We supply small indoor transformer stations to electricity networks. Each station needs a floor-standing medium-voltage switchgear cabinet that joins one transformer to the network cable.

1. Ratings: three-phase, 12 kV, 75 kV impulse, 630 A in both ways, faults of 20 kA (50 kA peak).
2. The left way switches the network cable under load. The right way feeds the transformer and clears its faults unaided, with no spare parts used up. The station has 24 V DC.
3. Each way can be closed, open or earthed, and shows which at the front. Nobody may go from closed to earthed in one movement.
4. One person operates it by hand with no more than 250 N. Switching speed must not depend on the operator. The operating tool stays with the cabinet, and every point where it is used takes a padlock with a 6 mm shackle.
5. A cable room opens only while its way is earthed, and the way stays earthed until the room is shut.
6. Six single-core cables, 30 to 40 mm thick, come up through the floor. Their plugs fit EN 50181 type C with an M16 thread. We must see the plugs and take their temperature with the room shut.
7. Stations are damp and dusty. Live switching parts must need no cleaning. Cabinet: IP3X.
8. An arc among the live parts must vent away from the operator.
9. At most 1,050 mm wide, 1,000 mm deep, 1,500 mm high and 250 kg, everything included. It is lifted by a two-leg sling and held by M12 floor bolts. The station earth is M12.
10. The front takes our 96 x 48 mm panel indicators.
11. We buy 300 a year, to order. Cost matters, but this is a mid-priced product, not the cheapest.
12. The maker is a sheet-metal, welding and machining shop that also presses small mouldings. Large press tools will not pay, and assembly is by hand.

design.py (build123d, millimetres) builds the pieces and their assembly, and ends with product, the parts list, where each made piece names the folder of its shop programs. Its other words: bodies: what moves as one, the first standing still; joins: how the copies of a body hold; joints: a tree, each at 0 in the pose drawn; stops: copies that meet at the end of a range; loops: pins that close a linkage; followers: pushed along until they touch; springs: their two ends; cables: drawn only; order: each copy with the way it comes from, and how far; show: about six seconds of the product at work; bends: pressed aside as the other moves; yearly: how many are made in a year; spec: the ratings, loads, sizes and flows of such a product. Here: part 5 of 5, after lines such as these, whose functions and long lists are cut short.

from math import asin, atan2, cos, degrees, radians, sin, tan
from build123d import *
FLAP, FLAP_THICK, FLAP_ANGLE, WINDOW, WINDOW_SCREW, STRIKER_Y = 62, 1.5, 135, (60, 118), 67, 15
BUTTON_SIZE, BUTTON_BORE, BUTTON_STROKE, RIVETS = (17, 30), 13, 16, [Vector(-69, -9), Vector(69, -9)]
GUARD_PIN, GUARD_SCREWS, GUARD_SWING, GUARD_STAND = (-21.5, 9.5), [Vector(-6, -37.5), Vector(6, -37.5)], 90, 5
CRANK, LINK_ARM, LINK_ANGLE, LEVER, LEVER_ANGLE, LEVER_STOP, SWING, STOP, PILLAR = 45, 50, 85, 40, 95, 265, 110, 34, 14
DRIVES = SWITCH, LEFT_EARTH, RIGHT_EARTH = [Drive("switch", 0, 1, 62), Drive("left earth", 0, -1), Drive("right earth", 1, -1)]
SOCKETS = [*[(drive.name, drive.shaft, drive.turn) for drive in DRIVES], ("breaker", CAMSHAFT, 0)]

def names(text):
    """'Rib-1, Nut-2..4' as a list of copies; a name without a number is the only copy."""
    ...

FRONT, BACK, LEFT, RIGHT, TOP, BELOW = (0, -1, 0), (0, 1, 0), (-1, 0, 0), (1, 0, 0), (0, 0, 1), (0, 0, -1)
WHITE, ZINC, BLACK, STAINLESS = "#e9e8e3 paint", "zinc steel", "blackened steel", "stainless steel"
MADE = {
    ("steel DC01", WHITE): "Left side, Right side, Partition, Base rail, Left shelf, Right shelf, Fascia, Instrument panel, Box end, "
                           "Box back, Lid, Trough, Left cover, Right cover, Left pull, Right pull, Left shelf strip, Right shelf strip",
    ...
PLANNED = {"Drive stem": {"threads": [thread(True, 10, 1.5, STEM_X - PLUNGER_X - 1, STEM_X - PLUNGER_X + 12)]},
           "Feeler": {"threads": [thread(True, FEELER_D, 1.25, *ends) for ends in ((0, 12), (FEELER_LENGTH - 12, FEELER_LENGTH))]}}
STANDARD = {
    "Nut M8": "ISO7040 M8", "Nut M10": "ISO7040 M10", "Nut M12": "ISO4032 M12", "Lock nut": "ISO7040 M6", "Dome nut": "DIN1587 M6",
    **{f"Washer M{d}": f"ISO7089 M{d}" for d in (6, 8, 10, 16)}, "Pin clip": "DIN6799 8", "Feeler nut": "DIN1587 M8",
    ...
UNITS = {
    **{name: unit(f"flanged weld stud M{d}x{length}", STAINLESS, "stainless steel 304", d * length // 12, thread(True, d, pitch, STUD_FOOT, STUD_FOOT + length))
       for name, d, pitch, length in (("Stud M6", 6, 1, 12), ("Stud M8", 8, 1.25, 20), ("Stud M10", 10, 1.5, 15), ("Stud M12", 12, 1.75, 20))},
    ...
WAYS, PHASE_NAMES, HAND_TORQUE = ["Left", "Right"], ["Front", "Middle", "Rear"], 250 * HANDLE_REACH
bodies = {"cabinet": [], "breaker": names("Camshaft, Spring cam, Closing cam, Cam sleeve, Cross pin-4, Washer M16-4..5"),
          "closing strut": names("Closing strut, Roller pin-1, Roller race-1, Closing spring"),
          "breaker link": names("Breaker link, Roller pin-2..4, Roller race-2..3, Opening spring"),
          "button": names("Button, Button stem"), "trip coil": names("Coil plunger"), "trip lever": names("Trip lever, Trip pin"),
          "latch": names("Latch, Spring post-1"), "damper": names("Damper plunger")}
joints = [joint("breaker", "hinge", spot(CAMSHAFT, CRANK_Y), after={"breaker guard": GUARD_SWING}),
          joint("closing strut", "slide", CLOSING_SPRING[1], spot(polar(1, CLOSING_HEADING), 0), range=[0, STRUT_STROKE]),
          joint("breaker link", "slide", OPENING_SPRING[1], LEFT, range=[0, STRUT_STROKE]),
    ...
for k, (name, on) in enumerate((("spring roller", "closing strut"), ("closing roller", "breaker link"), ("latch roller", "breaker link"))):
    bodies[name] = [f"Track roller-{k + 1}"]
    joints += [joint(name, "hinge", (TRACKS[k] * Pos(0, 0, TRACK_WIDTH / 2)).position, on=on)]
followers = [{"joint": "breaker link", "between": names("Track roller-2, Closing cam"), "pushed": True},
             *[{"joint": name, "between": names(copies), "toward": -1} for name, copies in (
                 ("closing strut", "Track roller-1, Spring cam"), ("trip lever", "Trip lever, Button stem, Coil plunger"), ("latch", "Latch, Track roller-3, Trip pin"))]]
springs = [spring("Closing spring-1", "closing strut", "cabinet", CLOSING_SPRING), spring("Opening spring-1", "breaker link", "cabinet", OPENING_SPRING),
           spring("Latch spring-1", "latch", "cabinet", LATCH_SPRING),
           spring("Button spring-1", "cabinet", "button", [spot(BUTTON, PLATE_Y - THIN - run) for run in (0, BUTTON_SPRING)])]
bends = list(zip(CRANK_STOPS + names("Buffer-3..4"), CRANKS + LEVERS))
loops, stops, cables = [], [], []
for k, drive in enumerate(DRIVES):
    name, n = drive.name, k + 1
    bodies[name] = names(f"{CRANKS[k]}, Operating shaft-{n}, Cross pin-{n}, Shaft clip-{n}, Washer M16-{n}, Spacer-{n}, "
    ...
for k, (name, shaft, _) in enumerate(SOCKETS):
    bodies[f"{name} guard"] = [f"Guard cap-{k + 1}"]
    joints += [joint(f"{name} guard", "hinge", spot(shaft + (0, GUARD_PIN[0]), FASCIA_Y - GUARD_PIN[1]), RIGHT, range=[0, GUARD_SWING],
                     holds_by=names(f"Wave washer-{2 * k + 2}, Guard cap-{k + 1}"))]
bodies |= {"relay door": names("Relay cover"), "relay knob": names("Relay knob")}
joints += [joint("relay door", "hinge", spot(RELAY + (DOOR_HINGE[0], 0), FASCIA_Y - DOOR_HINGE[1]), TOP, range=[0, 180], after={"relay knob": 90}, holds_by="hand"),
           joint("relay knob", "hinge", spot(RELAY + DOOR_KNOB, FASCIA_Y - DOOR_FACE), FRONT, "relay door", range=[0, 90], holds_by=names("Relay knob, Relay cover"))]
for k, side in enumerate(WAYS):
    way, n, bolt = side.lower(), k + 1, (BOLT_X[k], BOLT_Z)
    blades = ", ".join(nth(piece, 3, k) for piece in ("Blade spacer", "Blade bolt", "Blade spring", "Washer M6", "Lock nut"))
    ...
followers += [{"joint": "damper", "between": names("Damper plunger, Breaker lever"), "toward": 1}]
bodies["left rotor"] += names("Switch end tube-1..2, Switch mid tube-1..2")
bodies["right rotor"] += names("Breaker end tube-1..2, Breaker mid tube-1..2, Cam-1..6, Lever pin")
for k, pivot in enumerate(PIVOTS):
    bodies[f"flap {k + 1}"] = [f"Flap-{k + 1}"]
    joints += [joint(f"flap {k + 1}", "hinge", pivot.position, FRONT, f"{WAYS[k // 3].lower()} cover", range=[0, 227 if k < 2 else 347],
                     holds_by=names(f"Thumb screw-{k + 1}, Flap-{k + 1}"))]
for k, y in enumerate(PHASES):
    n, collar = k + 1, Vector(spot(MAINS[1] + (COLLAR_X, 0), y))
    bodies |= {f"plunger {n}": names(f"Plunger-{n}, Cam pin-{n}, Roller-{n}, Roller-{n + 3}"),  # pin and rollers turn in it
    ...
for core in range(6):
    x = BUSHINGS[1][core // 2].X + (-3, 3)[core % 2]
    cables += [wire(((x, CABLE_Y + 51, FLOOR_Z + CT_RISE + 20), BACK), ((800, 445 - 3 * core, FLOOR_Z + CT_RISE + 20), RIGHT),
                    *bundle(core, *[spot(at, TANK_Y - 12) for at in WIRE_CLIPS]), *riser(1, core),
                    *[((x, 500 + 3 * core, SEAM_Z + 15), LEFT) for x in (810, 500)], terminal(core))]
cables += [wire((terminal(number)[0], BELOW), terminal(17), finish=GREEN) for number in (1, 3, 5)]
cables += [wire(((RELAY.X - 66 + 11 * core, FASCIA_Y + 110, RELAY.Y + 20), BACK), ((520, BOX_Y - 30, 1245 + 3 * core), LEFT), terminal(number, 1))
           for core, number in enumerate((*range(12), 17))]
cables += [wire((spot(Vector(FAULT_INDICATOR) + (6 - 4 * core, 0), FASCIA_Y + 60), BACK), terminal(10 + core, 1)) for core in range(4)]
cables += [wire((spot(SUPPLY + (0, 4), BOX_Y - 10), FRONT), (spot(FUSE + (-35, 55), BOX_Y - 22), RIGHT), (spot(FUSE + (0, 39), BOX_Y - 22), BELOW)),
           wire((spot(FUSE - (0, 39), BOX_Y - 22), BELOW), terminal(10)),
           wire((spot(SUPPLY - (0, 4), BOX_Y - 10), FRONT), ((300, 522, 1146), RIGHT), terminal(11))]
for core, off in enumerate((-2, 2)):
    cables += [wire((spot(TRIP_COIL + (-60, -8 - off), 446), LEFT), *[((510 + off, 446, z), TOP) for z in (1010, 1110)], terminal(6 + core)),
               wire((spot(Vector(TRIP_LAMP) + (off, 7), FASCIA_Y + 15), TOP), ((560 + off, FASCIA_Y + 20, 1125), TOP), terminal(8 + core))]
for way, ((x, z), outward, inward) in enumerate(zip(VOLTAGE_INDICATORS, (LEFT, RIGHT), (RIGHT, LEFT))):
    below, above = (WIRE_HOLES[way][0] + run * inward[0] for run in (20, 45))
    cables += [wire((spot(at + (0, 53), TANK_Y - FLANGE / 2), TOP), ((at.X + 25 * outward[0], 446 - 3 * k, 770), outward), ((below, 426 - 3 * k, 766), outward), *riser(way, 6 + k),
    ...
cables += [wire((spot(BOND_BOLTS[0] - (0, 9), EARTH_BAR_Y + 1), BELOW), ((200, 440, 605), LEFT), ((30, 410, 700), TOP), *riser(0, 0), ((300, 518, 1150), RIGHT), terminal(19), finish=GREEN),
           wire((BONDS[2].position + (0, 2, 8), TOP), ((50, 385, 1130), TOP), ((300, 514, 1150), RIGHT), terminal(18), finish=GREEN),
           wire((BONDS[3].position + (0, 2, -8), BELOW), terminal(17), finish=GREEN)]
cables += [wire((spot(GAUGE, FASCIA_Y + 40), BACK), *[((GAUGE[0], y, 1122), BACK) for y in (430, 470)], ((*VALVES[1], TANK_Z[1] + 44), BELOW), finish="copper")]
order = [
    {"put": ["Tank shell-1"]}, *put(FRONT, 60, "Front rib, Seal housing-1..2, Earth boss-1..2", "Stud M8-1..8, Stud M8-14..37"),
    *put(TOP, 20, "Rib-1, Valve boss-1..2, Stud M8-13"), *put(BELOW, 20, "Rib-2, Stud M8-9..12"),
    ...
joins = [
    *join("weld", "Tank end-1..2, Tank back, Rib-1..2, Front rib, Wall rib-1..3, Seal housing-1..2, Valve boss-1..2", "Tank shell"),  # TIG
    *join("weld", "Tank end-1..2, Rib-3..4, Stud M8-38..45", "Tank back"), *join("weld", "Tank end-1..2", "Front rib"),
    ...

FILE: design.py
product = {
    "name": "Ring main unit, 12 kV, two ways", "yearly": 300,
    "pieces": {**{name: {"folder": name.lower().replace(" ", "_"), "material": material, "finish": finish, **PLANNED.get(name, {})}
                  for (material, finish), text in MADE.items() for name in text.split(", ")},
               **{name: {"bought": size, **({"finish": ZINC} if "screw" in name.lower() else {})} for name, size in STANDARD.items()}, **UNITS},
    "bodies": bodies, "joins": joins, "joints": joints, "stops": stops, "loops": loops, "followers": followers, "springs": springs,
    "bends": bends, "cables": cables, "order": order,
    "spec": {"size": [941, 867, 1359], "grams": 222000, "volts": 12000, "ip": 30, "mates": [["Conductor-1", "M16"]],
             "work": [{"drive": name, "by": "arm", "out": f"{WAYS[k // 2].lower()} rotor", "travel": 44, "rated": HAND_TORQUE} for k, (name, *_) in enumerate(SOCKETS)],
             "loads": [{"in": "Tank shell-1", "bar": 0.4}, *[{"joint": drive.name, "newton_metres": HAND_TORQUE / 1000} for drive in DRIVES],
                       *[{"on": lug, "newtons": 6940, "way": TOP} for lug in names("Lifting lug-1..2")]]},
    "show": [{"move": move, "seconds": seconds} for move, seconds in (
        ({"switch guard": GUARD_SWING, "breaker guard": GUARD_SWING}, 0.5), ({"switch": SWING}, 0.6), ({"breaker": 360}, 1.1),
        ({"button": BUTTON_STROKE}, 0.3), ({"breaker link": 0}, 0.2), ({"button": 0, "switch": 0}, 0.6),
        ({"switch guard": 0, "breaker guard": 0, "left earth guard": GUARD_SWING, "right earth guard": GUARD_SWING}, 0.5),
        ({"left earth": SWING, "right earth": SWING, "relay knob": 90}, 0.7), ({"right cover": 400, "flap 2": FLAP_ANGLE, "relay door": 100}, 1.2),
        ({"right cover": 0, "flap 2": 0, "relay door": 0}, 1))]}
